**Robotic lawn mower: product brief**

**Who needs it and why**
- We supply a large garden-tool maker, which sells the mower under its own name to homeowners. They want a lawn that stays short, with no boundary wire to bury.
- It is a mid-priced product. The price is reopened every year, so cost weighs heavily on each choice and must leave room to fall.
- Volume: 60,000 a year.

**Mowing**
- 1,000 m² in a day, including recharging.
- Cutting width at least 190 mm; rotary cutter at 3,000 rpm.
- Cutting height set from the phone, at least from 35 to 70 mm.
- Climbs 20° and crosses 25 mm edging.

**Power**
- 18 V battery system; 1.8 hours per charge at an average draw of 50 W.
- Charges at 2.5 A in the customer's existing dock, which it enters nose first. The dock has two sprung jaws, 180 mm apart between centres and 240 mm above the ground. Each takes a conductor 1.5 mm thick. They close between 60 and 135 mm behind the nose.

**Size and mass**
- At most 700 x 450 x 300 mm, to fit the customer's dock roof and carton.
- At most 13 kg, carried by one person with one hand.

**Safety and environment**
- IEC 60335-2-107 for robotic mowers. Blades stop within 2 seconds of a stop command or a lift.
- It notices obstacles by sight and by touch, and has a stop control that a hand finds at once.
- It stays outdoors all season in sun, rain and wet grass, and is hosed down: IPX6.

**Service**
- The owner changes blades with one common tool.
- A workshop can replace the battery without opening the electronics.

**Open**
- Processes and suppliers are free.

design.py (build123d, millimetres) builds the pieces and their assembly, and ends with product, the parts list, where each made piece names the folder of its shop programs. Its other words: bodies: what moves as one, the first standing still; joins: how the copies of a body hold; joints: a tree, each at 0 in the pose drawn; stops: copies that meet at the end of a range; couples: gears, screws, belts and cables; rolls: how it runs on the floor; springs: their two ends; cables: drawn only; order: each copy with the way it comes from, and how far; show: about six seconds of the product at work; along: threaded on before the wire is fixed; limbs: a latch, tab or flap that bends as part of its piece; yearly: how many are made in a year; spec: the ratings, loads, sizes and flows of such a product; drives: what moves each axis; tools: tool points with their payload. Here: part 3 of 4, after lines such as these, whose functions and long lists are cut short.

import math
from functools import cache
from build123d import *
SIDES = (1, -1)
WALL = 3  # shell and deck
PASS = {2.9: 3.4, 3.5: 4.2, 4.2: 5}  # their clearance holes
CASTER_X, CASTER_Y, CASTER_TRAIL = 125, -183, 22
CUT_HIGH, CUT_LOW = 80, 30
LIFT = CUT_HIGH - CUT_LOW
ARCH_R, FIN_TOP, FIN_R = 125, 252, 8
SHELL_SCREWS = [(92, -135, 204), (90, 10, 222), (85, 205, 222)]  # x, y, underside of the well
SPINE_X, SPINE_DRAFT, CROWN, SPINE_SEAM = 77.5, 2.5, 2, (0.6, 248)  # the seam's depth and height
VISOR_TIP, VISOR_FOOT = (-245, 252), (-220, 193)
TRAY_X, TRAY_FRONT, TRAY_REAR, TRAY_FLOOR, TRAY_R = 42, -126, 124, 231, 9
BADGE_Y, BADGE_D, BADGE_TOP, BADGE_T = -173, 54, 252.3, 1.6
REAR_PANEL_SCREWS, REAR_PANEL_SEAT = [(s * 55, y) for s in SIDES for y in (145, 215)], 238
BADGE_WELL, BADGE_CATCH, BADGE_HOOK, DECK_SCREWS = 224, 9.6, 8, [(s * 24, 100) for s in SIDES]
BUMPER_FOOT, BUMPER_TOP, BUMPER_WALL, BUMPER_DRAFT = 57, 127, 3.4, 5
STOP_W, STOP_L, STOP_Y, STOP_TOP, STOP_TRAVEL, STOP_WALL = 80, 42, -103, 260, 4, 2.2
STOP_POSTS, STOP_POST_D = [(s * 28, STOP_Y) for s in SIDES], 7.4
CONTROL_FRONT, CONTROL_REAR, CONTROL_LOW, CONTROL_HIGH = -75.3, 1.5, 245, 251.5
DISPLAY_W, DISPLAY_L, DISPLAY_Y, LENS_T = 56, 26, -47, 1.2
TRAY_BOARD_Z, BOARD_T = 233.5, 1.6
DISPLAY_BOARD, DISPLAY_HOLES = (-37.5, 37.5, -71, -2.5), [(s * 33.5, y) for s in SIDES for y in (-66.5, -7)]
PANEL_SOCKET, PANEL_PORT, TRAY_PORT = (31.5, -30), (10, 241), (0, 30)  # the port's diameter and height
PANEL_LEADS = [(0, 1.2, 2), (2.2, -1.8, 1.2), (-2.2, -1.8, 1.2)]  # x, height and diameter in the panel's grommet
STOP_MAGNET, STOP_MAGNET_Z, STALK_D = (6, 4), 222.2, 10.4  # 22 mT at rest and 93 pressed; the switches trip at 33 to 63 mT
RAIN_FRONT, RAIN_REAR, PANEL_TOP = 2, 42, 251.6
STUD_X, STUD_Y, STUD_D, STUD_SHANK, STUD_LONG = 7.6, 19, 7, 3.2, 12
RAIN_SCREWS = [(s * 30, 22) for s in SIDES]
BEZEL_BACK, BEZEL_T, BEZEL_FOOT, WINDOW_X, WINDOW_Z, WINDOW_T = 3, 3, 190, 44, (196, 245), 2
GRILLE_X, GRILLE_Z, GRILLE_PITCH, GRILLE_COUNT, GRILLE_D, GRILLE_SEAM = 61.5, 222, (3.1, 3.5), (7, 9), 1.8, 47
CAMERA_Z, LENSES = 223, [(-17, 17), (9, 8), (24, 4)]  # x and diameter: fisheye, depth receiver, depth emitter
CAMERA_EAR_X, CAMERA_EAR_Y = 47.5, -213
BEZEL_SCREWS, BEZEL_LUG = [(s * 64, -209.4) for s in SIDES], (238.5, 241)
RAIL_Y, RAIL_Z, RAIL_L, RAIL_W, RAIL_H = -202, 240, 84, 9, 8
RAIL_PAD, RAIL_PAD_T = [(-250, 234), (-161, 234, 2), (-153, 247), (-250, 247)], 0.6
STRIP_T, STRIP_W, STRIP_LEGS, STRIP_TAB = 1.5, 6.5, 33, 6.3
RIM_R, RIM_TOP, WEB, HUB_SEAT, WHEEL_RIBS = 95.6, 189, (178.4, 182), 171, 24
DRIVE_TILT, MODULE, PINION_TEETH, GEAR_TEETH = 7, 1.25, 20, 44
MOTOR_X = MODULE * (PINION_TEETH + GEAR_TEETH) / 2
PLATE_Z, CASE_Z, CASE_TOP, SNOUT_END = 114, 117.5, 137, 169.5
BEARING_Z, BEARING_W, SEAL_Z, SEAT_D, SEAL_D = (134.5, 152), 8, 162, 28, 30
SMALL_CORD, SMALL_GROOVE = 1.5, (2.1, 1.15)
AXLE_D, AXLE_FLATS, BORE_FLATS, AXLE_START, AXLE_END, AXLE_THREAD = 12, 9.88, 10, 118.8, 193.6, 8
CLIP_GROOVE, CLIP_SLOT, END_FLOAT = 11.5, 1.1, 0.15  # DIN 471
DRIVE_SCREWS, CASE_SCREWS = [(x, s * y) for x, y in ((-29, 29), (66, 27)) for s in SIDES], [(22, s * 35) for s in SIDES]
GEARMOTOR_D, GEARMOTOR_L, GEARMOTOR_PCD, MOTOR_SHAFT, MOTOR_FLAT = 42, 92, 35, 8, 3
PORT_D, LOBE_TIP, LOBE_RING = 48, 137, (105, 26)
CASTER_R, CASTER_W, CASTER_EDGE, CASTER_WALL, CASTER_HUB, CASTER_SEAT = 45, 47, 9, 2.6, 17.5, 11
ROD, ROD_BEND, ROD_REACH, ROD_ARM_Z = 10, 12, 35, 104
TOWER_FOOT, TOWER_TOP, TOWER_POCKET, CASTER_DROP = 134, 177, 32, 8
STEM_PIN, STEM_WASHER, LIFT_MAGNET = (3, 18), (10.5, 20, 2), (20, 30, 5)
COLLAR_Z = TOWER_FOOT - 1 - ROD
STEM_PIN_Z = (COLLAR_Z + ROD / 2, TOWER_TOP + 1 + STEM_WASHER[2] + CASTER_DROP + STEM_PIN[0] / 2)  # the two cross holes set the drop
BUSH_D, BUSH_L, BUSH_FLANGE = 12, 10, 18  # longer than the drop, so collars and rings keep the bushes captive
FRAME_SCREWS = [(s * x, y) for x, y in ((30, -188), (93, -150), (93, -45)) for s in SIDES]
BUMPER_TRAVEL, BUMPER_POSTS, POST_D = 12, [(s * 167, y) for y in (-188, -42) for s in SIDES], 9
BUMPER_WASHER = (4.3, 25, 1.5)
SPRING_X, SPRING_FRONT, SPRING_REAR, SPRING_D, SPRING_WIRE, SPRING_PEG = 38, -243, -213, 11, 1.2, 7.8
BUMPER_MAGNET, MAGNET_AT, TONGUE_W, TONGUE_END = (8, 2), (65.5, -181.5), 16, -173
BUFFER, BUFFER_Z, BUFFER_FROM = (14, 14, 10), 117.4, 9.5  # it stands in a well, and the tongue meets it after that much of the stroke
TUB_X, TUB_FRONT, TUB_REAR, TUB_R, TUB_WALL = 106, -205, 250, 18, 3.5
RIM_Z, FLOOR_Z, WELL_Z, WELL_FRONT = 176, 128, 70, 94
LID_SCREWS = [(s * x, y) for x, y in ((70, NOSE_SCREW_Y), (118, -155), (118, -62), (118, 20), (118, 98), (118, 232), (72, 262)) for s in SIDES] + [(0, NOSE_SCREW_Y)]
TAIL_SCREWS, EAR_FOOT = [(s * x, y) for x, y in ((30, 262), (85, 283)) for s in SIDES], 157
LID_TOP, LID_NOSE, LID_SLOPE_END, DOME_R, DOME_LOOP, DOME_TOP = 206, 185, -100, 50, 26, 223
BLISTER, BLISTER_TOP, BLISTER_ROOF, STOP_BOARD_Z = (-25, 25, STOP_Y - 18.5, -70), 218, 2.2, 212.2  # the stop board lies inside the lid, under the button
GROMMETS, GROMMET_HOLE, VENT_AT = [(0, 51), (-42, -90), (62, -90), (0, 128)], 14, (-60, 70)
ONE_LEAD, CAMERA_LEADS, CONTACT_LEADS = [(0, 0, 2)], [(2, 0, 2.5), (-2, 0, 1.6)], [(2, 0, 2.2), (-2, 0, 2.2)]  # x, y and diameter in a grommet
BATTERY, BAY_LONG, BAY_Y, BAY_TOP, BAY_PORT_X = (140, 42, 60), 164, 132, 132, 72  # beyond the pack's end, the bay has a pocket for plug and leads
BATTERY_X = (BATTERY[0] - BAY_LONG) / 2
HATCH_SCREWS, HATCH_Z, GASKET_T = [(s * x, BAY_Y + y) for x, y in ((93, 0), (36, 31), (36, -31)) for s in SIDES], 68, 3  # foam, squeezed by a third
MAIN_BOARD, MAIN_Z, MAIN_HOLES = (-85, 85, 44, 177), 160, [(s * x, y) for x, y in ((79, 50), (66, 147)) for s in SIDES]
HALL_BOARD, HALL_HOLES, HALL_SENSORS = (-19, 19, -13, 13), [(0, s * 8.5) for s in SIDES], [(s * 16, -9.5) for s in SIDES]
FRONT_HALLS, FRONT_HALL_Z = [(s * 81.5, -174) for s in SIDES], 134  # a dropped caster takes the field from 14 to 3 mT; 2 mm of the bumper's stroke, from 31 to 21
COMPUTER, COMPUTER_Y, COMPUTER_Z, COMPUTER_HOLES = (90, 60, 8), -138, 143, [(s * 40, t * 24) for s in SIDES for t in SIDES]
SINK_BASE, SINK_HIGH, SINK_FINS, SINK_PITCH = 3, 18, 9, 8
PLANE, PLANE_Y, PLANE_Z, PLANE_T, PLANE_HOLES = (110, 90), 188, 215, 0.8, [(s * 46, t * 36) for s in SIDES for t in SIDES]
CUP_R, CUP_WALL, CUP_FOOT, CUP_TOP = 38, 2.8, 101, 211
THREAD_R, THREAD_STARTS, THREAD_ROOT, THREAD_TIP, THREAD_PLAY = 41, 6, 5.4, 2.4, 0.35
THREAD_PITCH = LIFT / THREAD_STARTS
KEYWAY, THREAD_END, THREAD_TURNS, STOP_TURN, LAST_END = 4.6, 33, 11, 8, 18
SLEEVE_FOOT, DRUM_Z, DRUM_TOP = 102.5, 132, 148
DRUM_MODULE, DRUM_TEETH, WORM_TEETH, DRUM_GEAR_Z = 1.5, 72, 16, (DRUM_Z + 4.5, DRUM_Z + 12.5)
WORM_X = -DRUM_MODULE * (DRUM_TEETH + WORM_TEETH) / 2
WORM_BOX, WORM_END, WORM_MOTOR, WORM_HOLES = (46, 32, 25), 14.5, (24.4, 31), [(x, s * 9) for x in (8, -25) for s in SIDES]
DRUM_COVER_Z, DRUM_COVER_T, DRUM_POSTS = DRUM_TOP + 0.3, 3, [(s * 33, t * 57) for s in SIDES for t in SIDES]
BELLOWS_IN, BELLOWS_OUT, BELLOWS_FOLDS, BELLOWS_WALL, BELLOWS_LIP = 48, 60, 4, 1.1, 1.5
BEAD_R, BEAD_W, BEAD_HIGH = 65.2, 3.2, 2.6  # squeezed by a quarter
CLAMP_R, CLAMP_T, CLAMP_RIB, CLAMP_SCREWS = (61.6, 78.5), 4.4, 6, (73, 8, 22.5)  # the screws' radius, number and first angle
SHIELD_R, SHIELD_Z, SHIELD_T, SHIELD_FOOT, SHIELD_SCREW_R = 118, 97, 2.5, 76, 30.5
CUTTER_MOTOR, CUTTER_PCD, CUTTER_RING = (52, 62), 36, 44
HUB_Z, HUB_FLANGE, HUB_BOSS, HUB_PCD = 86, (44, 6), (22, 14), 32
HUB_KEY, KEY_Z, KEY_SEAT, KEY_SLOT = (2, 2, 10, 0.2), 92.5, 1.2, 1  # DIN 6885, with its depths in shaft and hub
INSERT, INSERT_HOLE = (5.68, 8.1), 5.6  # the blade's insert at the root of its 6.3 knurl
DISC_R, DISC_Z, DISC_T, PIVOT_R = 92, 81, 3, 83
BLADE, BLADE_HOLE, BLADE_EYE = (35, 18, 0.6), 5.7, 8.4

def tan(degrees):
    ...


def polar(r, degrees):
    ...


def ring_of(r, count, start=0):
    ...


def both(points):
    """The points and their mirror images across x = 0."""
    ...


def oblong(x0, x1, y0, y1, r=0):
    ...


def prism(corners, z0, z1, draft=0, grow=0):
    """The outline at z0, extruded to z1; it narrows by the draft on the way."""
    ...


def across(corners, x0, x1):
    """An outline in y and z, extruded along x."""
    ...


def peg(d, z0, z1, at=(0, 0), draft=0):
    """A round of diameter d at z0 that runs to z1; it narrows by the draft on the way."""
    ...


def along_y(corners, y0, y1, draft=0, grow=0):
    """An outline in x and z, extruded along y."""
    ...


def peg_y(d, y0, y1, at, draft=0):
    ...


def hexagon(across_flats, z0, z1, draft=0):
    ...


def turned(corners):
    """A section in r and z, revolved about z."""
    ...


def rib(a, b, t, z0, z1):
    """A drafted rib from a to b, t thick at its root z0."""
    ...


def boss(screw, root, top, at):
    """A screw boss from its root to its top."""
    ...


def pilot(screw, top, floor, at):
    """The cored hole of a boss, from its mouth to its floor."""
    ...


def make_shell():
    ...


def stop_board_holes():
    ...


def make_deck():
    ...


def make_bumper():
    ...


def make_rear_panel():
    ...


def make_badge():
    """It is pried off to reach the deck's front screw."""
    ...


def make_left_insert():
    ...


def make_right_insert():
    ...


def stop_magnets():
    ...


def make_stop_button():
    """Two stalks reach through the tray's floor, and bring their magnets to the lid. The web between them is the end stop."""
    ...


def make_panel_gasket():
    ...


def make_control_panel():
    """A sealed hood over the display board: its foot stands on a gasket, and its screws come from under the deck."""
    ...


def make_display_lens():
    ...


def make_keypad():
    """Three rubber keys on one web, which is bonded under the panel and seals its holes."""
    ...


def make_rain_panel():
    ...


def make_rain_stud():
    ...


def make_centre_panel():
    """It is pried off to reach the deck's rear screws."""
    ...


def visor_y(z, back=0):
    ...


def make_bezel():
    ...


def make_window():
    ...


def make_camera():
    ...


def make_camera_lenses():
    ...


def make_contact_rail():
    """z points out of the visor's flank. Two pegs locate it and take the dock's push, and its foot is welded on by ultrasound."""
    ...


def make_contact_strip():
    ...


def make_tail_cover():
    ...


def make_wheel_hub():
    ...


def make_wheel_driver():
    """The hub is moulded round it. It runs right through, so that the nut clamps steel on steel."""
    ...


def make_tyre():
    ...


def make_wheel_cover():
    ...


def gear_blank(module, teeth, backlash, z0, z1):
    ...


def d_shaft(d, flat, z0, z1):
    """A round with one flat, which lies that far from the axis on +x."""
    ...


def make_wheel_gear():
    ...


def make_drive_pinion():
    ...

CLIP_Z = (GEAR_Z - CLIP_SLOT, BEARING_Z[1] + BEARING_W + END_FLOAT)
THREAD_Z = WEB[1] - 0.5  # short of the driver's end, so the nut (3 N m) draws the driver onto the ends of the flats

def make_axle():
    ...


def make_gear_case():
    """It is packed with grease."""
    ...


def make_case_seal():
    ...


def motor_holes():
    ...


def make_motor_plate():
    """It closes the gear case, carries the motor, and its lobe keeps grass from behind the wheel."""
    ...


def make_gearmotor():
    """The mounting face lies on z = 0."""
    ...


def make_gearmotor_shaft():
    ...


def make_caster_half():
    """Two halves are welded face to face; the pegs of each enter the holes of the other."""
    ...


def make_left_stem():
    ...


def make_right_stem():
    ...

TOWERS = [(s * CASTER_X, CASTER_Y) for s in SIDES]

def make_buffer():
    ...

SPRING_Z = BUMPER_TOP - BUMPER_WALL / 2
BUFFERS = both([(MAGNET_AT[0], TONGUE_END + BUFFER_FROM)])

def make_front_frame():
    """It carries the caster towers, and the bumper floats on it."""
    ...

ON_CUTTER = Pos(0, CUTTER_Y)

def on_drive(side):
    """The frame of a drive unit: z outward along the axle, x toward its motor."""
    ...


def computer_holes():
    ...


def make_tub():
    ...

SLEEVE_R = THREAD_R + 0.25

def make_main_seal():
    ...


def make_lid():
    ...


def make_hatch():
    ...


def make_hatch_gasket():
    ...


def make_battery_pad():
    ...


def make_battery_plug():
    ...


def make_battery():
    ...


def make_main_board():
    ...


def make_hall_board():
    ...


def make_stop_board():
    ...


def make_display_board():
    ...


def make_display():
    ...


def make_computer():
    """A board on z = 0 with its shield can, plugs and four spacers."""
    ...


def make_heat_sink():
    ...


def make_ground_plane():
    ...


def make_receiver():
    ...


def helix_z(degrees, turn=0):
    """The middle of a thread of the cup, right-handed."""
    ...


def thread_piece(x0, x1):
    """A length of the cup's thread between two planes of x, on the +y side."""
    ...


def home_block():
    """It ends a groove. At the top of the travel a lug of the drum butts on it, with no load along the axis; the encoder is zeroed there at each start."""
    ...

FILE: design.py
def make_motor_cup():
    """Its thread stops short of the mould's parting. The gaps on +y and -y are the keyways; the upper turns close them, and are the lower stop."""
    parted, whole, last = [thread_piece(s * KEYWAY / 2, s * THREAD_END) for s in SIDES], [thread_piece(-THREAD_END, THREAD_END)], [thread_piece(-LAST_END, THREAD_END)]
    turns = [parted] * STOP_TURN + [whole] * (THREAD_TURNS - STOP_TURN - 1) + [last]
    threads = [p.moved(Pos(0, 0, k * THREAD_PITCH) * Rot(0, 0, a)) for k, turn in enumerate(turns) for p in turn for a in (0, 180)]
    screws = ring_of(SHIELD_SCREW_R, 4)
    with BuildPart() as cup:
        add(turned([(0, CUP_FOOT), (CUP_R, CUP_FOOT), (CUP_R - 0.1, CUP_TOP), (0, CUP_TOP)]))
        add(threads)
        add([home_block().rotate(Axis.Z, a) for a in (0, 180)])
        add(peg(2 * (CUP_R - CUP_WALL) + 1, CUP_TOP, CUP_FOOT + 3, draft=0.55), mode=Mode.SUBTRACT)
        add([boss(3.5, CUP_FOOT + 2, CUP_FOOT + 13, at) for at in screws] + [rib(at, (at[0] * 1.17, at[1] * 1.17), 2, CUP_FOOT + 2, CUP_FOOT + 12) for at in screws])
        add([peg(22.1, CUP_FOOT, CUP_FOOT + 3), *(peg(4.4, CUP_FOOT, CUP_FOOT + 3, at) for at in ring_of(CUTTER_PCD / 2, 4, 45)), *(pilot(3.5, CUP_FOOT, CUP_FOOT + 11, at) for at in screws)], mode=Mode.SUBTRACT)
        add(turned(oblong(CUTTER_RING / 2 - 0.2, CUTTER_RING / 2 - 0.2 + SMALL_GROOVE[0], CUP_FOOT + 3 - SMALL_GROOVE[1], CUP_FOOT + 3)), mode=Mode.SUBTRACT)  # the O-ring's groove, outside the motor's screws
    return cup.part


DRUM_BORE = THREAD_R + 0.5
LUG_SPAN = 46  # degrees; the six lugs don't overlap, so the drum leaves a plain mould


def lug_section(degrees, grow=0):
    """Corners (r, z) of a lug of the drum, which runs in the gap between two threads."""
    z = helix_z(degrees, 0.5)
    half = lambda r: (THREAD_PITCH - THREAD_TIP - (THREAD_ROOT - THREAD_TIP) * (THREAD_R - r) / (THREAD_R - CUP_R)) / 2 - THREAD_PLAY
    return [(r, z + s * half(r)) for r, s in ((CUP_R + 0.5, -1), (THREAD_R, -1), (DRUM_BORE + 1, -0.75), (DRUM_BORE + 1, 0.75), (THREAD_R, 1), (CUP_R + 0.5, 1))]


def lug_middle():
    """The angle at which the gap above the first thread passes the drum's middle height."""
    return 90 + ((DRUM_Z + DRUM_TOP) / 2 - helix_z(90, 0.5)) * 360 / LIFT


def helical(section, span):
    """A section (r, z), given for each angle, carried through the span of a lug."""
    angles = [lug_middle() + span * (k / 6 - 0.5) for k in range(7)]
    return Solid.make_loft([Wire.make_polygon([(*polar(r, a), z) for r, z in section(a)]) for a in angles])


def make_drum():
    low, high = DRUM_GEAR_Z
    rim = DRUM_MODULE * (DRUM_TEETH / 2 - 1.25) - 2.5
    with BuildPart() as drum:
        add(gear_blank(DRUM_MODULE, DRUM_TEETH, 0.4, low, high))
        add(peg(2 * rim, low + 2.4, high, draft=-2), mode=Mode.SUBTRACT)
        add(turned([(0, DRUM_Z), (DRUM_BORE + 2.2, DRUM_Z), (DRUM_BORE + 2.3, low), (DRUM_BORE + 2.15, DRUM_TOP), (0, DRUM_TOP)]))
        add(peg(2 * DRUM_BORE, DRUM_Z, DRUM_TOP, draft=-0.55), mode=Mode.SUBTRACT)
        add([helical(lug_section, LUG_SPAN).rotate(Axis.Z, 360 * k / THREAD_STARTS) for k in range(THREAD_STARTS)])
    return drum.part


def worm_hole():
    return d_shaft(6.04, 2.52, DRUM_Z - 20, DRUM_TOP + 20)


def make_drum_pinion():
    with BuildPart() as pinion:
        add(gear_blank(DRUM_MODULE, WORM_TEETH, 0.4, DRUM_GEAR_Z[0] + 1, DRUM_GEAR_Z[1] + 1))
        add(worm_hole(), mode=Mode.SUBTRACT)
    return pinion.part


ON_WORM = Plane((WORM_X, 0, DRUM_COVER_Z + DRUM_COVER_T), x_dir=(0, 1, 0), z_dir=(0, 0, -1)).location


def worm_holes():
    return [(WORM_X + y, x) for x, y in WORM_HOLES]


def drum_cover_plan():
    return [(-40, -64, 6), (40, -64, 6), (52, -20, 20), (52, 20, 20), (40, 64, 6), (-40, 64, 6), (WORM_X - 18, 18, 6), (WORM_X - 18, -35, 6)]


def post_socket(at):
    """A slot that points at the drum's axis: three of them centre the cover on its posts, however the two mouldings shrink."""
    slot, foot = oblong(-4.35, 4.35, -3.75, 3.75, 3.6), DRUM_COVER_Z - 2.5
    collar = prism(slot, DRUM_COVER_Z, foot, 1, 2) - prism(slot, DRUM_COVER_Z, foot, -3)
    return collar.moved(Pos(at) * Rot(0, 0, math.degrees(math.atan2(at[1], at[0]))))


def make_drum_cover():
    top = DRUM_COVER_Z + DRUM_COVER_T
    with BuildPart() as cover:
        add(prism(drum_cover_plan(), DRUM_COVER_Z, top))
        add(turned([(DRUM_BORE + 2.55, DRUM_TOP - 5), (DRUM_BORE + 5, DRUM_TOP - 5), (DRUM_BORE + 5.2, top - 1), (DRUM_BORE + 2.4, top - 1)]))  # the drum's journal
        add(peg(2 * SLEEVE_R + 6, top, top + 24, draft=0.6))  # upper guide of the cup
        add([post_socket(at) for at in DRUM_POSTS[:3]])
        add([peg(2 * SLEEVE_R + 0.1, DRUM_COVER_Z, top + 24, draft=-0.55), peg(11, DRUM_COVER_Z, top, (WORM_X, 0)), *(peg(3.4, DRUM_COVER_Z, top, at) for at in worm_holes()), *(peg(PASS[3.5], DRUM_COVER_Z, top, at) for at in DRUM_POSTS)], mode=Mode.SUBTRACT)
    return cover.part


def make_worm_motor():
    """The mounting face lies on z = 0, the motor toward -x."""
    long, wide, high = WORM_BOX
    with BuildPart() as motor:
        add(prism(oblong(WORM_END - long, WORM_END, -wide / 2, wide / 2, 3), -high, 0))
        add([peg(10, 0, 0.8), peg(WORM_MOTOR[0], WORM_END - long, WORM_END - long - WORM_MOTOR[1] - 8, (0, -high / 2)).moved(Plane.YZ.location)])
        add([peg(6.1, 1, 5 - high), *(peg(3, 0, -7, at) for at in WORM_HOLES)], mode=Mode.SUBTRACT)
    return motor.part


def make_worm_shaft():
    with BuildPart() as shaft:
        add([peg(6, 5 - WORM_BOX[2], 3), d_shaft(6, 2.5, 3, 14)])
    return shaft.part


BELLOWS_FOOT = SHIELD_Z + SHIELD_T


def bellows_line():
    low, high = BELLOWS_FOOT + BELLOWS_LIP / 2, FLOOR_Z - BELLOWS_LIP / 2
    first, step = low + 3, (high - low - 6) / (2 * BELLOWS_FOLDS)
    return [(BELLOWS_OUT if k % 2 else BELLOWS_IN, first + k * step) for k in range(2 * BELLOWS_FOLDS + 1)]


def make_bellows():
    folds, t = bellows_line(), BELLOWS_WALL
    outer = [p for k, (r, z) in enumerate(folds) for p in (((r + t, z - 0.9), (r + t, z + 0.9)) if k % 2 else ((r + 1.6, z - 0.3), (r + 1.6, z + 0.3)))]
    inner = [p for k, (r, z) in enumerate(folds) for p in (((r - 0.5, z - 0.3), (r - 0.5, z + 0.3)) if k % 2 else ((r, z - 0.9), (r, z + 0.9)))]
    top, tip = FLOOR_Z - BELLOWS_LIP, FLOOR_Z - BEAD_HIGH
    bead = [(BEAD_R + u * BEAD_W, z) for u, z in ((-0.5, top), (-0.25, tip), (0.25, tip), (0.5, top), (0.5, FLOOR_Z))]
    with BuildPart() as bellows:
        add(turned([(CUP_R - 3, BELLOWS_FOOT), (BELLOWS_IN + 1.6, BELLOWS_FOOT), *outer, (BELLOWS_IN + 1.6, top), *bead, (BELLOWS_IN, FLOOR_Z), *reversed(inner),
                    (BELLOWS_IN, BELLOWS_FOOT + BELLOWS_LIP), (CUP_R - 3, BELLOWS_FOOT + BELLOWS_LIP)]))
    return bellows.part


CLAMP_Z, CLAMP_LIP = FLOOR_Z - CLAMP_T, FLOOR_Z - 0.9 * BELLOWS_LIP


def make_clamp_ring():
    """Its groove holds the bellows' bead, and its rib keeps it from bowing between the screws."""
    (inner, outer), floor, half = CLAMP_R, FLOOR_Z - 0.75 * BEAD_HIGH, BEAD_W / 2 + 0.4
    groove = [(BEAD_R + half + 0.7, FLOOR_Z), (BEAD_R + half + 0.5, floor), (BEAD_R - half + 0.1, floor), (BEAD_R - half, CLAMP_LIP)]
    with BuildPart() as ring:
        add(turned([(inner + 0.2, CLAMP_Z - CLAMP_RIB), (inner + 2.5, CLAMP_Z - CLAMP_RIB), (inner + 2.7, CLAMP_Z), (outer - 0.1, CLAMP_Z), (outer, FLOOR_Z), *groove, (inner, CLAMP_LIP)]))
        add([peg(PASS[3.5], CLAMP_Z, FLOOR_Z, at) for at in ring_of(*CLAMP_SCREWS)], mode=Mode.SUBTRACT)
    return ring.part


def make_shield():
    """Its collar runs round the hub as a labyrinth; the skirt is cut away in front, where the grass comes in."""
    top, r = SHIELD_Z + SHIELD_T, HUB_FLANGE[0] / 2 + 1.5
    with BuildPart() as shield:
        add(turned([(r + 0.3, HUB_Z + 2.5), (r + 2.3, HUB_Z + 2.5), (r + 2.6, SHIELD_Z), (SHIELD_R - SHIELD_T - 1, SHIELD_Z, 3), (SHIELD_R - SHIELD_T, SHIELD_FOOT), (SHIELD_R, SHIELD_FOOT), (SHIELD_R - 1, top, 5), (CUP_R + 2, top),
                    (CUP_R, top + 0.3), (CUP_R - 3.3, top + 0.3), (CUP_R - 3.4, CUP_FOOT), (r, CUP_FOOT)]))
        add([rib(polar(BELLOWS_OUT + 4, a), polar(SHIELD_R - 8, a), 2, top - 1, top + 5) for a in range(15, 360, 30)] + [turned([(BELLOWS_OUT + 3, top), (BELLOWS_OUT + 5.2, top), (BELLOWS_OUT + 5, top + 5), (BELLOWS_OUT + 3.2, top + 5)])])
        add(shield_mouth(), mode=Mode.SUBTRACT)
        add([peg(PASS[3.5], SHIELD_Z, CUP_FOOT, at) for at in ring_of(SHIELD_SCREW_R, 4)], mode=Mode.SUBTRACT)
    return shield.part


def shield_mouth():
    return along_y([(-80, SHIELD_FOOT - 1), (80, SHIELD_FOOT - 1), (66, SHIELD_Z - 6), (-66, SHIELD_Z - 6)], -130, -70)


def make_cutter_motor():
    """The mounting face lies on z = 0, the shaft points down."""
    d, high = CUTTER_MOTOR
    with BuildPart() as motor:
        add([peg(d, 0, 10), peg(d - 2, 10, high - 8), peg(d - 6, high - 8, high), peg(22, 0, -2.5)])
        add([peg(MOTOR_SHAFT + 0.1, -3, 30), *(peg(4, 0, 7, at) for at in ring_of(CUTTER_PCD / 2, 4, 45))], mode=Mode.SUBTRACT)
    return motor.part


def make_hub_key():
    wide, high, long, edge = HUB_KEY
    with BuildPart() as key:
        with BuildSketch():
            SlotOverall(long, wide)
        extrude(amount=high)
        chamfer(key.faces().sort_by(Axis.Z)[0].edges() + key.faces().sort_by(Axis.Z)[-1].edges(), edge)
    return key.part


ON_KEY = Plane((MOTOR_SHAFT / 2 - KEY_SEAT, 0, KEY_Z), x_dir=(0, 0, 1), z_dir=(1, 0, 0))
ON_MOTOR = Pos(0, 0, CUP_FOOT + 3)
SHAFT_END = HUB_Z - 2  # short of the hub's end, so the screw draws the hub onto the shaft's collar


def make_cutter_shaft():
    collar = HUB_Z + HUB_BOSS[1]
    with BuildPart() as shaft:
        add([peg(MOTOR_SHAFT, SHAFT_END, CUP_FOOT + 33), peg(12, collar, collar + 1.2)])
        with BuildSketch(ON_KEY):
            SlotOverall(HUB_KEY[2], HUB_KEY[0])
        extrude(amount=KEY_SEAT, mode=Mode.SUBTRACT)
        add(peg(4, SHAFT_END, SHAFT_END + 10), mode=Mode.SUBTRACT)
    return shaft.part


HUB_PILOT = (14, 2.5)


def hub_section():
    (flange, t), (d, high), (pilot_d, pilot_h) = HUB_FLANGE, HUB_BOSS, HUB_PILOT
    return [(pilot_d / 2 - 0.5, HUB_Z - pilot_h), (pilot_d / 2, HUB_Z - pilot_h + 0.5), (pilot_d / 2, HUB_Z), (flange / 2, HUB_Z), (flange / 2, HUB_Z + t), (d / 2, HUB_Z + t), (d / 2, HUB_Z + high - 0.5), (d / 2 - 0.5, HUB_Z + high)]


def make_disc_hub():
    section = hub_section()
    with BuildPart() as hub:
        add(turned([(MOTOR_SHAFT / 2, section[0][1]), *section, (MOTOR_SHAFT / 2 + 0.4, section[-1][1]), (MOTOR_SHAFT / 2, section[-1][1] - 0.4)]))
        add([peg(4, HUB_Z, HUB_Z + HUB_FLANGE[1], at) for at in ring_of(HUB_PCD / 2, 4, 45)] + [prism(oblong(0, MOTOR_SHAFT / 2 + KEY_SLOT, -HUB_KEY[0] / 2, HUB_KEY[0] / 2), section[0][1], section[-1][1])], mode=Mode.SUBTRACT)
    return hub.part


PIVOTS = [90 + 120 * k for k in range(3)]


def make_disc():
    top = DISC_Z + DISC_T
    with BuildPart() as disc:
        add(turned([(HUB_PILOT[0] / 2 + 0.05, HUB_Z - DISC_T), (28, HUB_Z - DISC_T), (42, DISC_Z), (DISC_R - 0.3, DISC_Z, 1.5), (DISC_R, top + 6), (DISC_R - 2.4, top + 6), (DISC_R - 2.8, top), (43, top), (29, HUB_Z), (HUB_PILOT[0] / 2 + 0.05, HUB_Z)]))
        add([rib(polar(36, a), polar(DISC_R - 1.5, a), 2, top - 0.5, top + 4) for a in range(30, 360, 60)] + [peg(12.2, top - 1, top + 6, polar(PIVOT_R, a), 1) for a in PIVOTS])
        add([peg(INSERT_HOLE, DISC_Z, top + 6, polar(PIVOT_R, a)) for a in PIVOTS] + [peg(4.4, DISC_Z, HUB_Z, at) for at in ring_of(HUB_PCD / 2, 4, 45)], mode=Mode.SUBTRACT)
    return disc.part


BLADE_BEVEL = 14


def make_blade():
    """Both long edges are ground, so that the disc can run either way."""
    long, wide, t = BLADE
    land = t / tan(BLADE_BEVEL)
    with BuildPart() as blade:
        add(prism(oblong(-BLADE_EYE, long - BLADE_EYE, -wide / 2, wide / 2, 0.5), 0, t))
        add(across([(-wide / 2, 0), (wide / 2, 0), (wide / 2 - land, t), (land - wide / 2, t)], -long, long), mode=Mode.INTERSECT)
        add(peg(BLADE_HOLE, 0, t), mode=Mode.SUBTRACT)
    return blade.part


# ---- Standard parts
def tube(bore, d, z0, z1):
    with BuildPart() as ring:
        add(peg(d, z0, z1))
        add(peg(bore, z0, z1), mode=Mode.SUBTRACT)
    return ring.part


def tapping_screw(d, long):
    head, high = 1.9 * d, 0.83 * d
    with BuildPart() as screw:
        add(turned([(0, -long), (0.1 * d, -long), (d / 2, 0.8 * d - long), (d / 2, 0), (head / 2, 0), (head / 2, 0.55 * high), (0.32 * head, high), (0, high)]))
        add([prism(oblong(-a, a, -b, b), high / 2, high) for a, b in ((0.45 * d, 0.1 * d), (0.1 * d, 0.45 * d))], mode=Mode.SUBTRACT)
    return screw.part


def button_screw(d, long):
    with BuildPart() as screw:
        add(turned([(0, -long), (0.4 * d, -long), (d / 2, 0.12 * d - long), (d / 2, 0), (0.95 * d, 0), (0.95 * d, 0.1 * d), (0.75 * d, 0.36 * d), (0.4 * d, 0.55 * d), (0, 0.55 * d)]))
        add(hexagon(0.63 * d, 0.2 * d, d), mode=Mode.SUBTRACT)
    return screw.part


def make_stem_pin():
    """It lies along y."""
    d, long = STEM_PIN
    with BuildPart() as pin:
        add(peg_y(d, -long / 2, long / 2, (0, 0)))
        add([peg_y(d - 1.2, -long, long, (0, 0)), prism(oblong(-0.2, 0.2, -long, long), 0, d)], mode=Mode.SUBTRACT)
    return pin.part


def make_blade_screw():
    with BuildPart() as screw:
        add(turned([(0, -6), (2, -6), (2, 0), (2.75, 0), (2.75, 1), (5.5, 1), (5.5, 2), (4, 3), (0, 3)]))
        add(hexagon(2.5, 1.2, 3), mode=Mode.SUBTRACT)
    return screw.part


def make_wheel_nut():
    with BuildPart() as nut:
        add([hexagon(13, 0, 6.8), peg(12.2, 6.8, 9.2, draft=20)])
        add(peg(AXLE_THREAD, 0, 10), mode=Mode.SUBTRACT)
    return nut.part


def make_circlip():
    with BuildPart() as clip:
        add([peg(CLIP_GROOVE + 2.9, 0, 1, (0, 0.36)), *(peg(3.4, 0, 1, (s * 3.5, -6.6)) for s in SIDES)])
        add([peg(CLIP_GROOVE, 0, 1), prism(oblong(-1.6, 1.6, -12, 0), 0, 1), *(peg(1.7, 0, 1, (s * 3.4, -6.8)) for s in SIDES)], mode=Mode.SUBTRACT)
    return clip.part


def make_shaft_seal():
    with BuildPart() as seal:
        add(turned([(AXLE_D / 2, 1), (AXLE_D / 2 + 2, 1), (AXLE_D / 2 + 2, 5.5), (SEAL_D / 2 - 1.5, 5.5), (SEAL_D / 2 - 1.5, 0), (SEAL_D / 2, 0), (SEAL_D / 2, 7), (AXLE_D / 2 + 1, 7), (AXLE_D / 2 + 1, 3), (AXLE_D / 2, 2)]))
    return seal.part


def o_ring(bore, cord):
    with BuildPart() as ring:
        Torus((bore + cord) / 2, cord / 2)
    return ring.part


def make_bush():
    """The flange lies on z = 0, the sleeve below."""
    with BuildPart() as bush:
        add(turned([(ROD / 2 + 0.04, 1 - BUSH_L), (BUSH_D / 2, 1 - BUSH_L), (BUSH_D / 2, 0), (BUSH_FLANGE / 2, 0), (BUSH_FLANGE / 2, 1), (ROD / 2 + 0.04, 1)]))
    return bush.part


def make_collar():
    with BuildPart() as collar:
        add(tube(ROD + 0.02, 2 * ROD, 0, ROD))
        add(peg_y(STEM_PIN[0], -2 * ROD, 2 * ROD, (0, ROD / 2)), mode=Mode.SUBTRACT)
    return collar.part


def sealing_grommet(leads, hole=GROMMET_HOLE, t=TUB_WALL):
    """It is moulded on its leads, whose plugs pass through the wall's hole."""
    r = hole / 2
    with BuildPart() as grommet:
        add(turned([(0, -t - 2), (r - 0.2, -t - 2), (r + 1.2, -t - 0.6), (r + 1.2, -t), (r + 0.7, -t), (r + 0.7, -0.7), (r + 2.5, -0.7), (r + 2.5, 2, 1), (0, 2)]))
        add([peg(d, -t - 2, 2, (x, y)) for x, y, d in leads], mode=Mode.SUBTRACT)
    return grommet.part


def make_deck_plug():
    """Both halves, mated; the lead runs along z."""
    with BuildPart() as plug:
        add(turned([(1.25, -11), (2.4, -11), (3.5, -6), (3.5, 6), (2.4, 11), (1.25, 11)]))
    return plug.part


def make_vent():
    with BuildPart() as vent:
        add([peg(17, 0, 5, draft=5), peg(11.8, 0, -5)])
        add(peg(7, 2, -5), mode=Mode.SUBTRACT)
    return vent.part


def make_speaker():
    with BuildPart() as speaker:
        add([peg(20, 0, 2), peg(18, 2, 4, draft=50)])
        add(peg(17, 0, 1, draft=70), mode=Mode.SUBTRACT)
    return speaker.part


def disc_magnet(d, high):
    with BuildPart() as magnet:
        add(peg(d, 0, high))
    return magnet.part


# ---- Places
def down(at, z):
    """A screw that goes in from above."""
    return Pos(at[0], at[1], z)


def up(at, z):
    return Pos(at[0], at[1], z) * Rot(180, 0, 0)


def facing(origin, way, x_dir=None):
    return Plane(origin, x_dir=x_dir, z_dir=way).location


def on_rail(side):
    x = SPINE_X - 0.2 + RAIL_PAD_T + (FIN_TOP + 5 - RAIL_Z) * tan(SPINE_DRAFT)
    out = polar(1, SPINE_DRAFT)
    return facing((side * x, RAIL_Y, RAIL_Z), (side * out[0], 0, out[1]), (0, side, 0))


def on_caster(side, half=1):
    return facing((side * CASTER_X, CASTER_Y + CASTER_TRAIL, CASTER_R), (half, 0, 0), (0, 1, 0)) * Rot(0, 0, 45)


def midway(a, b):
    return facing((Vector(a) + Vector(b)) / 2, Vector(b) - Vector(a))


OVER_LID = 216
DECK_RUNS = {  # the straight run of a lead on which its plug sits, between lid and deck
    "display": [(*TRAY_PORT, OVER_LID), (62, 34, OVER_LID)], "camera": [(50, -133, OVER_LID), (GROMMETS[1][0] + CAMERA_LEADS[0][0], -133, OVER_LID)], "speaker": [(-64, -190, 234), (-64, -60, 234)],
    "left contact": [(51, -165, 240), (51, -45, 240)], "right contact": [(-57, -145, 230), (45, -145, 230)]}
DRIVES = [on_drive(s) for s in SIDES]
ON_PANEL_PORT = facing((0, CONTROL_REAR, PANEL_PORT[1]), (0, 1, 0), (-1, 0, 0))
SPEAKER_AT = facing((-GRILLE_X, visor_y(GRILLE_Z, BEZEL_BACK + BEZEL_T), GRILLE_Z), (0, VISOR_TIP[1] - VISOR_FOOT[1], VISOR_FOOT[0] - VISOR_TIP[0]))
BLADES = [ON_CUTTER * Rot(0, 0, a) * Pos(PIVOT_R, 0, CUT_HIGH) for a in PIVOTS]
HALLS = [Pos(x, y, FRONT_HALL_Z) for x, y in FRONT_HALLS]
STOP_SPRING = (11.5, STOP_TOP - STOP_WALL - TRAY_FLOOR)


def make_bumper_spring():
    return tube(SPRING_D - 2 * SPRING_WIRE, SPRING_D, 0, SPRING_REAR - SPRING_FRONT)


def make_stop_spring():
    return tube(STOP_SPRING[0] - 1.4, STOP_SPRING[0], 0, STOP_SPRING[1])


if __name__ == "__main__":
    big, middle, small, long_small = tapping_screw(4.2, 16), tapping_screw(3.5, 13), tapping_screw(2.9, 9.5), tapping_screw(2.9, 22)
    m4, m3, washer, pin = button_screw(4, 8), button_screw(3, 8), tube(4.3, 12, 0, 1), make_stem_pin()
    hub, tyre, cover, axle, gear, pinion = make_wheel_hub(), make_tyre(), make_wheel_cover(), make_axle(), make_wheel_gear(), make_drive_pinion()
    case, plate, gearmotor, gearmotor_shaft = make_gear_case(), make_motor_plate(), make_gearmotor(), make_gearmotor_shaft()
    inner_ring, outer_ring, clip, seal, port_ring = tube(AXLE_D, 17.1, 0, BEARING_W), tube(17.3, SEAT_D, 0, BEARING_W), make_circlip(), make_shaft_seal(), o_ring(PORT_D, 2)
    half, bush, collar, blade, hall = make_caster_half(), make_bush(), make_collar(), make_blade(), make_hall_board()
    rail, strip, stud, grommet, blade_screw, nut = make_contact_rail(), make_contact_strip(), make_rain_stud(), sealing_grommet(ONE_LEAD), make_blade_screw(), make_wheel_nut()
    assembly = Compound(children=[
        Pos() * make_tub(),  # Chassis tub-1
        Pos() * make_main_seal(),  # Main seal-1
        Pos() * make_lid(),  # Chassis lid-1
        *[down(at, RIM_Z + TUB_WALL) * big for at in LID_SCREWS],  # Lid screw
        *[down(GROMMETS[k], LID_TOP) * grommet for k in (0, 3)],  # Grommet
        down(GROMMETS[1], LID_TOP) * sealing_grommet(CAMERA_LEADS),  # Camera grommet-1
        down(GROMMETS[2], LID_TOP) * sealing_grommet(CONTACT_LEADS),  # Contact grommet-1
        down(VENT_AT, LID_TOP) * make_vent(),  # Vent-1
        Pos(0, STOP_Y, STOP_BOARD_Z) * make_stop_board(),  # Stop board-1
        *[up(at, STOP_BOARD_Z) * small for at in stop_board_holes()],  # Stop board screw
        Pos() * make_battery(),  # Battery-1
        Pos() * make_battery_plug(),  # Battery plug-1
        Pos(BATTERY_X, BAY_Y, HATCH_Z) * make_battery_pad(),  # Battery pad-1
        Pos(0, 0, HATCH_Z) * make_hatch_gasket(),  # Hatch gasket-1
        Pos() * make_hatch(),  # Battery hatch-1
        *[up(at, HATCH_Z - 3) * big for at in HATCH_SCREWS],  # Hatch screw
        Pos() * make_tail_cover(),  # Tail cover-1
        *[up(at, EAR_FOOT - WALL) * big for at in TAIL_SCREWS],  # Tail screw
        Pos(0, 0, MAIN_Z) * make_main_board(),  # Main board-1
        *[down(at, MAIN_Z + BOARD_T) * small for at in MAIN_HOLES],  # Main board screw
        *[place * hall for place in HALLS],  # Hall board
        *[place * down(at, BOARD_T) * small for place in HALLS for at in HALL_HOLES],  # Hall board screw
        Pos(0, COMPUTER_Y, COMPUTER_Z) * make_computer(),  # Vision computer-1
        Pos(0, COMPUTER_Y, COMPUTER_Z + COMPUTER[2]) * make_heat_sink(),  # Heat sink-1
        *[down(at, COMPUTER_Z + COMPUTER[2] + SINK_BASE) * long_small for at in computer_holes()],  # Computer screw
        Pos(0, PLANE_Y, PLANE_Z) * make_ground_plane(),  # Ground plane-1
        *[down((x, y + PLANE_Y), PLANE_Z + PLANE_T) * small for x, y in PLANE_HOLES],  # Ground plane screw
        Pos(0, PLANE_Y, PLANE_Z + PLANE_T) * make_receiver(),  # Satellite receiver-1
        *[place * plate for place in DRIVES],  # Motor plate
        *[place * case for place in DRIVES],  # Gear case
        *[place * make_case_seal() for place in DRIVES],  # Gear case seal
        *[place * Pos(MOTOR_X, 0, PLATE_Z) * gearmotor for place in DRIVES],  # Wheel gearmotor
        *[place * Pos(MOTOR_X, 0, PLATE_Z) * gearmotor_shaft for place in DRIVES],  # Wheel gearmotor shaft
        *[place * Pos(MOTOR_X, 0) * pinion for place in DRIVES],  # Drive pinion
        *[place * gear for place in DRIVES],  # Wheel gear
        *[place * axle for place in DRIVES],  # Axle
        *[place * Pos(0, 0, z) * inner_ring for place in DRIVES for z in BEARING_Z],  # Bearing inner ring
        *[place * Pos(0, 0, z) * outer_ring for place in DRIVES for z in BEARING_Z],  # Bearing outer ring

        *[place * Pos(0, 0, z + 0.05) * clip for place in DRIVES for z in CLIP_Z],  # Circlip
        *[place * Pos(0, 0, SEAL_Z) * seal for place in DRIVES],  # Shaft seal
        *[place * Pos(MOTOR_X, 0, PLATE_Z - 0.75) * port_ring for place in DRIVES],  # Drive O-ring
        *[place * down(at, CASE_Z) * m4 for place in DRIVES for at in motor_holes()],  # Gearmotor screw
        *[place * down(at, CASE_Z + 3) * small for place in DRIVES for at in CASE_SCREWS],  # Gear case screw
        *[place * down(at, CASE_Z + 3) * big for place in DRIVES for at in DRIVE_SCREWS],  # Drive screw
        *[place * make_wheel_driver() for place in DRIVES],  # Wheel driver
        *[place * hub for place in DRIVES],  # Wheel hub
        *[place * Rot(0, 0, -s * DRIVE_TILT) * tyre for place, s in zip(DRIVES, SIDES)],  # Tyre
        *[place * cover for place in DRIVES],  # Wheel cover
        *[place * Pos(0, 0, WEB[1]) * tube(8.4, 16, 0, 1.6) for place in DRIVES],  # Wheel washer
        *[place * Pos(0, 0, WEB[1] + 1.6) * nut for place in DRIVES],  # Wheel nut
        Pos() * make_front_frame(),  # Front frame-1
        *[up(at, FLOOR_Z - 3) * big for at in FRAME_SCREWS],  # Frame screw
        *[place * bush for at in TOWERS for place in (up(at, TOWER_FOOT), down(at, TOWER_TOP))],  # Stem bush
        Pos(*TOWERS[0]) * make_left_stem(),  # Left caster stem-1
        Pos(*TOWERS[1]) * make_right_stem(),  # Right caster stem-1
        *[down(at, COLLAR_Z) * collar for at in TOWERS],  # Stem collar
        *[down(at, z) * pin for at in TOWERS for z in STEM_PIN_Z],  # Stem pin
        *[down(at, TOWER_TOP + 1) * tube(*STEM_WASHER[:2], 0, STEM_WASHER[2]) for at in TOWERS],  # Stem washer
        *[down(at, COLLAR_Z + ROD) * tube(LIFT_MAGNET[0] + 0.1, LIFT_MAGNET[1], -LIFT_MAGNET[2], 0) for at in TOWERS],  # Lift magnet
        *[on_caster(s, h) * half for s in SIDES for h in SIDES],  # Caster half
        *[on_caster(s, h) * Pos(0, 0, CASTER_HUB) * bush for s in SIDES for h in SIDES],  # Caster bush
        *[on_caster(s, h) * Pos(0, 0, CASTER_HUB + 1.3) * tube(ROD - 0.04, 18, 0, 1.5) for s in SIDES for h in SIDES],  # Push-on ring
        Pos() * make_bumper(),  # Bumper-1
        *[down(at, BUMPER_TOP + 0.3) * tube(*BUMPER_WASHER[:2], 0, BUMPER_WASHER[2]) for at in BUMPER_POSTS],  # Bumper washer
        *[down(at, BUMPER_TOP + 0.3 + BUMPER_WASHER[2]) * big for at in BUMPER_POSTS],  # Bumper screw
        *[facing((s * SPRING_X, SPRING_FRONT, SPRING_Z), (0, 1, 0)) * make_bumper_spring() for s in SIDES],  # Bumper spring
        *[down(at, BUMPER_TOP - BUMPER_MAGNET[1]) * disc_magnet(*BUMPER_MAGNET) for at in both([MAGNET_AT])],  # Bumper magnet
        *[down(at, BUFFER_Z) * make_buffer() for at in BUFFERS],  # Bumper buffer
        ON_CUTTER * make_motor_cup(),  # Motor cup-1
        ON_CUTTER * make_drum(),  # Height drum-1
        ON_CUTTER * make_drum_cover(),  # Drum cover-1
        *[ON_CUTTER * down(at, DRUM_COVER_Z + DRUM_COVER_T) * middle for at in DRUM_POSTS],  # Drum cover screw
        ON_CUTTER * ON_WORM * make_worm_motor(),  # Height gearmotor-1
        ON_CUTTER * ON_WORM * Rot(0, 0, 90 - 180 / WORM_TEETH) * make_worm_shaft(),  # Height gearmotor shaft-1
        *[ON_CUTTER * up(at, DRUM_COVER_Z) * m3 for at in worm_holes()],  # Height motor screw
        ON_CUTTER * Pos(WORM_X, 0) * Rot(0, 0, 180 / WORM_TEETH) * make_drum_pinion(),  # Drum pinion-1
        ON_CUTTER * make_bellows(),  # Bellows-1
        ON_CUTTER * make_clamp_ring(),  # Bellows clamp ring-1
        *[ON_CUTTER * up(at, CLAMP_Z) * middle for at in ring_of(*CLAMP_SCREWS)],  # Clamp ring screw
        ON_CUTTER * Pos(0, 0, CUP_FOOT + 3 - SMALL_GROOVE[1] + SMALL_CORD / 2) * o_ring(CUTTER_RING, SMALL_CORD),  # Cutter O-ring-1
        ON_CUTTER * ON_MOTOR * make_cutter_motor(),  # Cutter motor-1
        ON_CUTTER * make_cutter_shaft(),  # Cutter motor shaft-1
        *[ON_CUTTER * up(at, CUP_FOOT) * m4 for at in ring_of(CUTTER_PCD / 2, 4, 45)],  # Cutter motor screw
        ON_CUTTER * make_shield(),  # Blade shield-1
        *[ON_CUTTER * up(at, SHIELD_Z) * middle for at in ring_of(SHIELD_SCREW_R, 4)],  # Shield screw
        ON_CUTTER * make_disc_hub(),  # Disc hub-1
        ON_CUTTER * ON_KEY.location * make_hub_key(),  # Hub key-1
        ON_CUTTER * up((0, 0), HUB_Z - HUB_PILOT[1]) * washer,  # Hub washer-1
        ON_CUTTER * up((0, 0), HUB_Z - HUB_PILOT[1] - 1) * button_screw(4, 10),  # Hub screw-1
        ON_CUTTER * make_disc(),  # Cutting disc-1
        *[ON_CUTTER * up(at, HUB_Z - DISC_T) * m4 for at in ring_of(HUB_PCD / 2, 4, 45)],  # Disc screw
        *[ON_CUTTER * up(polar(PIVOT_R, a), DISC_Z) * tube(4, INSERT[0], -INSERT[1], 0) for a in PIVOTS],  # Blade insert
        *[place * blade for place in BLADES],  # Blade
        *[ON_CUTTER * up(polar(PIVOT_R, a), DISC_Z) * blade_screw for a in PIVOTS],  # Blade screw
        Pos() * make_shell(),  # Shell-1
        *[down((x, y), z + WALL) * big for x, y, z in both(SHELL_SCREWS)],  # Shell screw
        *[midway(*run) * make_deck_plug() for run in DECK_RUNS.values()],  # Deck plug
        Pos() * make_deck(),  # Top deck-1
        *[place * big for place in (*(down(at, TRAY_FLOOR) for at in DECK_SCREWS), down((0, BADGE_Y), BADGE_WELL + WALL))],  # Deck screw
        Pos() * make_left_insert(),  # Left side insert-1
        Pos() * make_right_insert(),  # Right side insert-1
        Pos() * make_rear_panel(),  # Rear panel-1
        *[up(at, REAR_PANEL_SEAT - WALL) * small for at in REAR_PANEL_SCREWS],  # Rear panel screw
        Pos() * make_centre_panel(),  # Centre panel-1
        Pos(0, BADGE_Y) * make_badge(),  # Badge-1
        Pos() * make_rain_panel(),  # Rain panel-1
        *[Pos(s * STUD_X, STUD_Y, PANEL_TOP - 0.8) * stud for s in SIDES],  # Rain stud
        *[up(at, TRAY_FLOOR - WALL) * small for at in RAIN_SCREWS],  # Rain panel screw
        Pos(0, 0, TRAY_BOARD_Z) * make_display_board(),  # Display board-1
        Pos(0, DISPLAY_Y, TRAY_BOARD_Z + BOARD_T) * make_display(),  # Display-1
        Pos() * make_keypad(),  # Keypad-1
        Pos() * make_control_panel(),  # Control panel-1
        Pos(0, 0, TRAY_FLOOR) * make_panel_gasket(),  # Panel gasket-1
        ON_PANEL_PORT * sealing_grommet(PANEL_LEADS, PANEL_PORT[0], 1.8),  # Panel grommet-1
        Pos() * make_display_lens(),  # Display lens-1
        *[up(at, TRAY_FLOOR - WALL) * tapping_screw(2.9, 13) for at in DISPLAY_HOLES],  # Control panel screw
        Pos() * make_stop_button(),  # Stop button-1
        *[down(at, TRAY_FLOOR) * make_stop_spring() for at in STOP_POSTS],  # Stop spring
        *[down(at, STOP_MAGNET_Z) * disc_magnet(*STOP_MAGNET) for at in stop_magnets()],  # Stop magnet
        *[up(at, TRAY_FLOOR - WALL) * washer for at in STOP_POSTS],  # Stop washer
        *[up(at, TRAY_FLOOR - WALL - 1) * middle for at in STOP_POSTS],  # Stop screw
        Pos() * make_bezel(),  # Camera bezel-1
        Pos() * make_window(),  # Camera window-1
        *[up(at, BEZEL_LUG[0]) * small for at in BEZEL_SCREWS],  # Bezel screw
        Pos() * make_camera(),  # Camera module-1
        Pos() * make_camera_lenses(),  # Camera lenses-1
        *[facing((s * CAMERA_EAR_X, CAMERA_EAR_Y + 2, CAMERA_Z), (0, 1, 0)) * small for s in SIDES],  # Camera screw
        SPEAKER_AT * make_speaker(),  # Speaker-1
        *[on_rail(s) * rail for s in SIDES],  # Contact rail
        *[on_rail(s) * Pos(0, STRIP_T / 2, RAIL_H) * Rot(90, 0, 0) * strip for s in SIDES],  # Charging contact
    ])


# ---- The product
def c(name, *numbers):
    """Copies of a piece: those numbered, or the first."""
    return [f"{name}-{n}" for n in numbers or (1,)]


def every(name, count):
    return c(name, *range(1, count + 1))


def made(name, material, finish, **more):
    return {name: {"folder": name.lower().replace(" ", "_"), "material": material, "finish": finish, **more}}


def bought(what, *names, **more):
    return {name: {"bought": what, **more} for name in names}


def tapped(d, pitch, places, z0, z1, male=False):
    return [{"male": male, "d": d, "pitch": pitch, "from": [*at, z0], "to": [*at, z1]} for at in places]


def put(copies, way, travel, **more):
    return {"put": copies, "from": list(way), "travel": travel, **more}


def spot(place, *point):
    return list((place * Pos(*point)).position)


GREY, DARK, BLACK, PANEL_GREY = "#9c9d9f plastic", "#414244 plastic", "#252527 plastic", "#58595b plastic"
ABOVE, BELOW, AHEAD, BEHIND = (0, 0, 1), (0, 0, -1), (0, -1, 0), (0, 1, 0)
HANDS = (("left", 1, 1), ("right", -1, 2))
WHEEL_MOTOR = "brushless planetary gear motor 42 mm, 76:1, 18 V 30 W, 95 rpm, 2 N m rated and 4 peak, Hall sensors"
CUTTER_DRIVE = "brushless cutter motor 52 mm, 18 V 90 W, 3000 rpm, 0.28 N m rated and 0.5 peak, Hall sensors, winding thermistor, sealed bearings, keyed shaft with a collar and a tapped end"
HEIGHT_MOTOR = "worm gear motor 18 V 30 rpm, 0.5 N m rated and 1 peak, 46 x 32, shaft 6 mm, with Hall encoder and suppression capacitors"
BEARING = "sealed deep groove ball bearing 6001-2RS, 12 x 28 x 8"
CAMERA = "sealed camera module, 150 degree fisheye with time-of-flight depth sensor, 5 V 1.5 W"

pieces = {
    **made("Chassis tub", "PC-ABS V0", BLACK), **made("Chassis lid", "PC-ABS V0", BLACK), **made("Battery hatch", "PC-ABS V0", BLACK), **made("Tail cover", "PP", BLACK),
    **made("Hatch gasket", "foam", "black rubber"), **made("Battery pad", "foam", "black rubber"), **made("Panel gasket", "foam", "black rubber"), **made("Bumper buffer", "rubber EPDM", "black rubber"),
    **made("Front frame", "PA6-GF30", BLACK), **made("Bumper", "PP", "#38393b plastic"),
    **made("Shell", "ASA", GREY), **made("Top deck", "ASA", DARK), **made("Rear panel", "ASA", DARK), **made("Centre panel", "ASA", DARK), **made("Rain panel", "ASA", DARK),
    **made("Left side insert", "ASA", PANEL_GREY), **made("Right side insert", "ASA", PANEL_GREY), **made("Badge", "ASA", "#6b6c6e plastic"), **made("Control panel", "ASA", PANEL_GREY),
    **made("Keypad", "rubber EPDM", "#636466 plastic"), **made("Display lens", "PC", "#16171a clear"), **made("Stop button", "ASA", "#e8262b plastic"), **made("Camera bezel", "ASA", "#303133 plastic"),
    **made("Camera window", "PC", "#16171a clear"), **made("Contact rail", "ASA", DARK), **made("Charging contact", "brass C260", "nickel"), **made("Rain stud", "stainless steel 304", "stainless steel"),
    **made("Wheel hub", "PP-GF30", BLACK), **made("Tyre", "TPE", "black rubber"), **made("Wheel cover", "ASA", "#2c2c2e plastic"), **made("Wheel driver", "sintered stainless steel", "stainless steel"),
    **made("Gear case", "PBT-GF30", BLACK), **made("Motor plate", "PBT-GF30", BLACK), **made("Wheel gear", "sintered steel", "steel"), **made("Drive pinion", "sintered steel", "steel"),
    **made("Axle", "stainless steel 303", "stainless steel", threads=tapped(AXLE_THREAD, 1.25, [(0, 0)], THREAD_Z + 2, AXLE_END, True)),
    **made("Caster half", "PP", BLACK), **made("Left caster stem", "stainless steel 304", "blackened steel"), **made("Right caster stem", "stainless steel 304", "blackened steel"),
    **made("Motor cup", "PA6-GF30", BLACK), **made("Height drum", "acetal (POM)", "white plastic"), **made("Drum pinion", "sintered steel", "steel"), **made("Drum cover", "PA6-GF30", BLACK),
    **made("Bellows", "rubber EPDM", "black rubber"), **made("Bellows clamp ring", "PA6-GF30", BLACK), **made("Blade shield", "PP", BLACK), **made("Cutting disc", "PA6-GF30", BLACK),
    **made("Disc hub", "aluminium 6061-T6", "aluminium"), **made("Blade", "stainless steel 420", "stainless steel"),
    **made("Bumper spring", "stainless steel 304", "stainless steel"), **made("Stop spring", "stainless steel 304", "stainless steel"),
    **made("Main board", "FR4", "green"), **made("Hall board", "FR4", "green"), **made("Stop board", "FR4", "green"), **made("Display board", "FR4", "black"),
    **made("Heat sink", "aluminium 6063-T6", "aluminium"), **made("Ground plane", "galvanised steel DX51D", "zinc steel"),
    **bought("TAPPING 4.2x16", "Lid screw", "Hatch screw", "Tail screw", "Drive screw", "Frame screw", "Bumper screw", "Shell screw", "Deck screw", finish="stainless steel"),
    **bought("TAPPING 3.5x13", "Drum cover screw", "Clamp ring screw", "Shield screw", "Stop screw", finish="stainless steel"),
    **bought("TAPPING 2.9x9.5", "Main board screw", "Hall board screw", "Stop board screw", "Ground plane screw", "Gear case screw", "Rear panel screw", "Rain panel screw", "Bezel screw", "Camera screw", finish="stainless steel"),
    **bought("TAPPING 2.9x13", "Control panel screw", finish="stainless steel"), **bought("TAPPING 2.9x22", "Computer screw", finish="stainless steel"),
    **bought("ISO7380 M4x8 with locking patch", "Gearmotor screw", "Cutter motor screw", "Disc screw", finish="stainless steel"), **bought("ISO7380 M3x8 with locking patch", "Height motor screw"),
    **bought("ISO7380 M4x10 with locking patch", "Hub screw", finish="stainless steel"), **bought("parallel key DIN6885 A 2 x 2 x 10, steel C45", "Hub key", material="steel C45", finish="bright steel", grams=0.3),
    **bought("slotted spring pin ISO 8752 3 x 18, heavy duty, stainless", "Stem pin", material="stainless steel", finish="stainless steel", grams=0.6),
    **bought("ISO7040 M8", "Wheel nut", finish="stainless steel"), **bought("ISO7089 M8", "Wheel washer", finish="stainless steel"), **bought("ISO7089 M10", "Stem washer", finish="stainless steel"),
    **bought("brass heat-set insert M4 x 8.1, knurl 6.3, for a 5.6 hole", "Blade insert", material="brass", finish="brass", grams=0.9, threads=tapped(4, 0.7, [(0, 0)], 0, -INSERT[1])),
    **bought(BEARING, "Bearing inner ring", material="bearing steel", finish="steel", grams=7), **bought(BEARING, "Bearing outer ring", material="bearing steel", finish="steel", grams=14),
    **bought("ORING 48x2", "Drive O-ring"), **bought("ORING 44x1.5", "Cutter O-ring"), **bought("MAGNET 6x4", "Stop magnet"), **bought("MAGNET 8x2", "Bumper magnet"),
    **bought("penny washer M4, 4.3 x 25 x 1.5", "Bumper washer", material="stainless steel", finish="stainless steel", grams=5.6),
    **bought("large washer ISO 7093 M4, 4.3 x 12 x 1", "Hub washer", "Stop washer", material="stainless steel", finish="stainless steel", grams=0.8),
    **bought("mower blade shoulder screw M4 x 6, shoulder 5.5 x 1, with thread lock", "Blade screw", material="stainless steel", finish="stainless steel", grams=2, threads=tapped(4, 0.7, [(0, 0)], 0, -6, True)),
    **bought("shaft circlip DIN 471 12 x 1, groove 11.5 x 1.1", "Circlip", material="spring steel", finish="blackened spring steel", grams=0.5),
    **bought("rotary shaft seal 12 x 30 x 7, type A, nbr", "Shaft seal", material="rubber NBR", finish="black rubber", grams=7),
    **bought("flanged plain bush 10 x 12 x 10, flange 18, plastic", "Stem bush", "Caster bush", material="acetal (POM)", finish="dark grey plastic", grams=0.8),
    **bought("shaft collar DIN 705 B 10, for a cross pin, stainless", "Stem collar", material="stainless steel", finish="stainless steel", grams=18),
    **bought("push-on retaining ring for a 10 mm shaft, stainless", "Push-on ring", material="stainless steel", finish="blackened steel", grams=0.6),
    **bought("ring magnet 30 x 20 x 5, magnetised along, north marked, neodymium", "Lift magnet", material="neodymium", finish="nickel", grams=15),
    **bought("silicone sealing cord 1.5 mm, spliced to a ring", "Gear case seal", material="silicone", finish="white rubber", grams=0.6),
    **bought("silicone sealing cord 3.5 mm, 40 Shore A, spliced to a ring", "Main seal", material="silicone", finish="white rubber", grams=15),
    **{name: {"bought": f"sealing grommet of the harness, for a {hole} mm hole, moulded on {leads}", "material": "rubber EPDM", "finish": "black rubber", "grams": 1.6}
       for name, hole, leads in (("Grommet", GROMMET_HOLE, "one lead"), ("Camera grommet", GROMMET_HOLE, "two leads"), ("Contact grommet", GROMMET_HOLE, "two leads"), ("Panel grommet", PANEL_PORT[0], "three leads"))},
    **bought("sealed in-line connector, 7 mm, IP67, up to 6 poles, 5 A", "Deck plug", material="PA6", finish="black plastic", grams=2),
    **bought("XT30 (2+2) plug, 15 A, with two signal pins", "Battery plug", material="PA6", finish="yellow plastic", grams=1.5),
    **bought("self-adhesive membrane vent 12 mm, IP67", "Vent", material="PA6", finish="black plastic", grams=2),
    **bought("lithium-ion battery pack 18 V 5.2 Ah, 5S2P 18650, with protection board, thermistor and XT30 (2+2) socket", "Battery", material="ABS", finish="#2a4f9b plastic", grams=600),
    **bought(WHEEL_MOTOR, "Wheel gearmotor", material="steel", finish="steel", grams=600, threads=tapped(4, 0.7, ring_of(GEARMOTOR_PCD / 2, 4, 45), 0, -8)),
    **bought(WHEEL_MOTOR, "Wheel gearmotor shaft", material="steel", finish="steel", grams=15),
    **bought(CUTTER_DRIVE, "Cutter motor", material="aluminium", finish="aluminium", grams=440, threads=tapped(4, 0.7, ring_of(CUTTER_PCD / 2, 4, 45), 0, 7)),
    **bought(CUTTER_DRIVE, "Cutter motor shaft", material="stainless steel", finish="stainless steel", grams=20, threads=tapped(4, 0.7, [(0, 0)], SHAFT_END, SHAFT_END + 10)),
    **bought(HEIGHT_MOTOR, "Height gearmotor", material="zinc alloy", finish="zinc alloy", grams=155, threads=tapped(3, 0.5, WORM_HOLES, 0, -7)),
    **bought(HEIGHT_MOTOR, "Height gearmotor shaft", material="steel", finish="steel", grams=8),
    **bought("vision computer module with Wi-Fi, Bluetooth and audio amplifier, 5 V 5 W", "Vision computer", material="FR4", finish="green plastic", grams=55),
    **bought("sealed RTK satellite receiver with patch antenna and LoRa link, 5 V 1 W, self-adhesive base", "Satellite receiver", material="ceramic", finish="#c9b99a plastic", grams=75),
    **bought(CAMERA, "Camera module", material="aluminium", finish="black paint", grams=60), **bought(CAMERA, "Camera lenses", material="glass", finish="#39456b plastic", grams=6),
    **bought("OLED display module 58 x 26, I2C, 3.3 V", "Display", material="glass", finish="black plastic", grams=10),
    **bought("waterproof speaker 20 mm, 8 ohm 0.5 W", "Speaker", material="steel", finish="black plastic", grams=3),
}

bodies = {
    "chassis": c("Chassis tub"),
    "bumper": c("Bumper") + every("Bumper magnet", 2),
    "stop button": c("Stop button") + every("Stop magnet", 2) + every("Stop washer", 2) + every("Stop screw", 2),
    "cutter carriage": c("Motor cup") + c("Cutter O-ring") + c("Cutter motor") + every("Cutter motor screw", 4) + c("Blade shield") + every("Shield screw", 4),
    "cutting disc": c("Cutter motor shaft") + c("Disc hub") + c("Hub key") + c("Hub washer") + c("Hub screw") + c("Cutting disc") + every("Disc screw", 4) + every("Blade insert", 3) + every("Blade screw", 3),
    "height drum": c("Height drum"),
    "height pinion": c("Drum pinion") + c("Height gearmotor shaft"),
    **{f"blade {n}": c("Blade", n) for n in (1, 2, 3)},
}
ALL_GROMMETS = every("Grommet", 2) + c("Camera grommet") + c("Contact grommet")
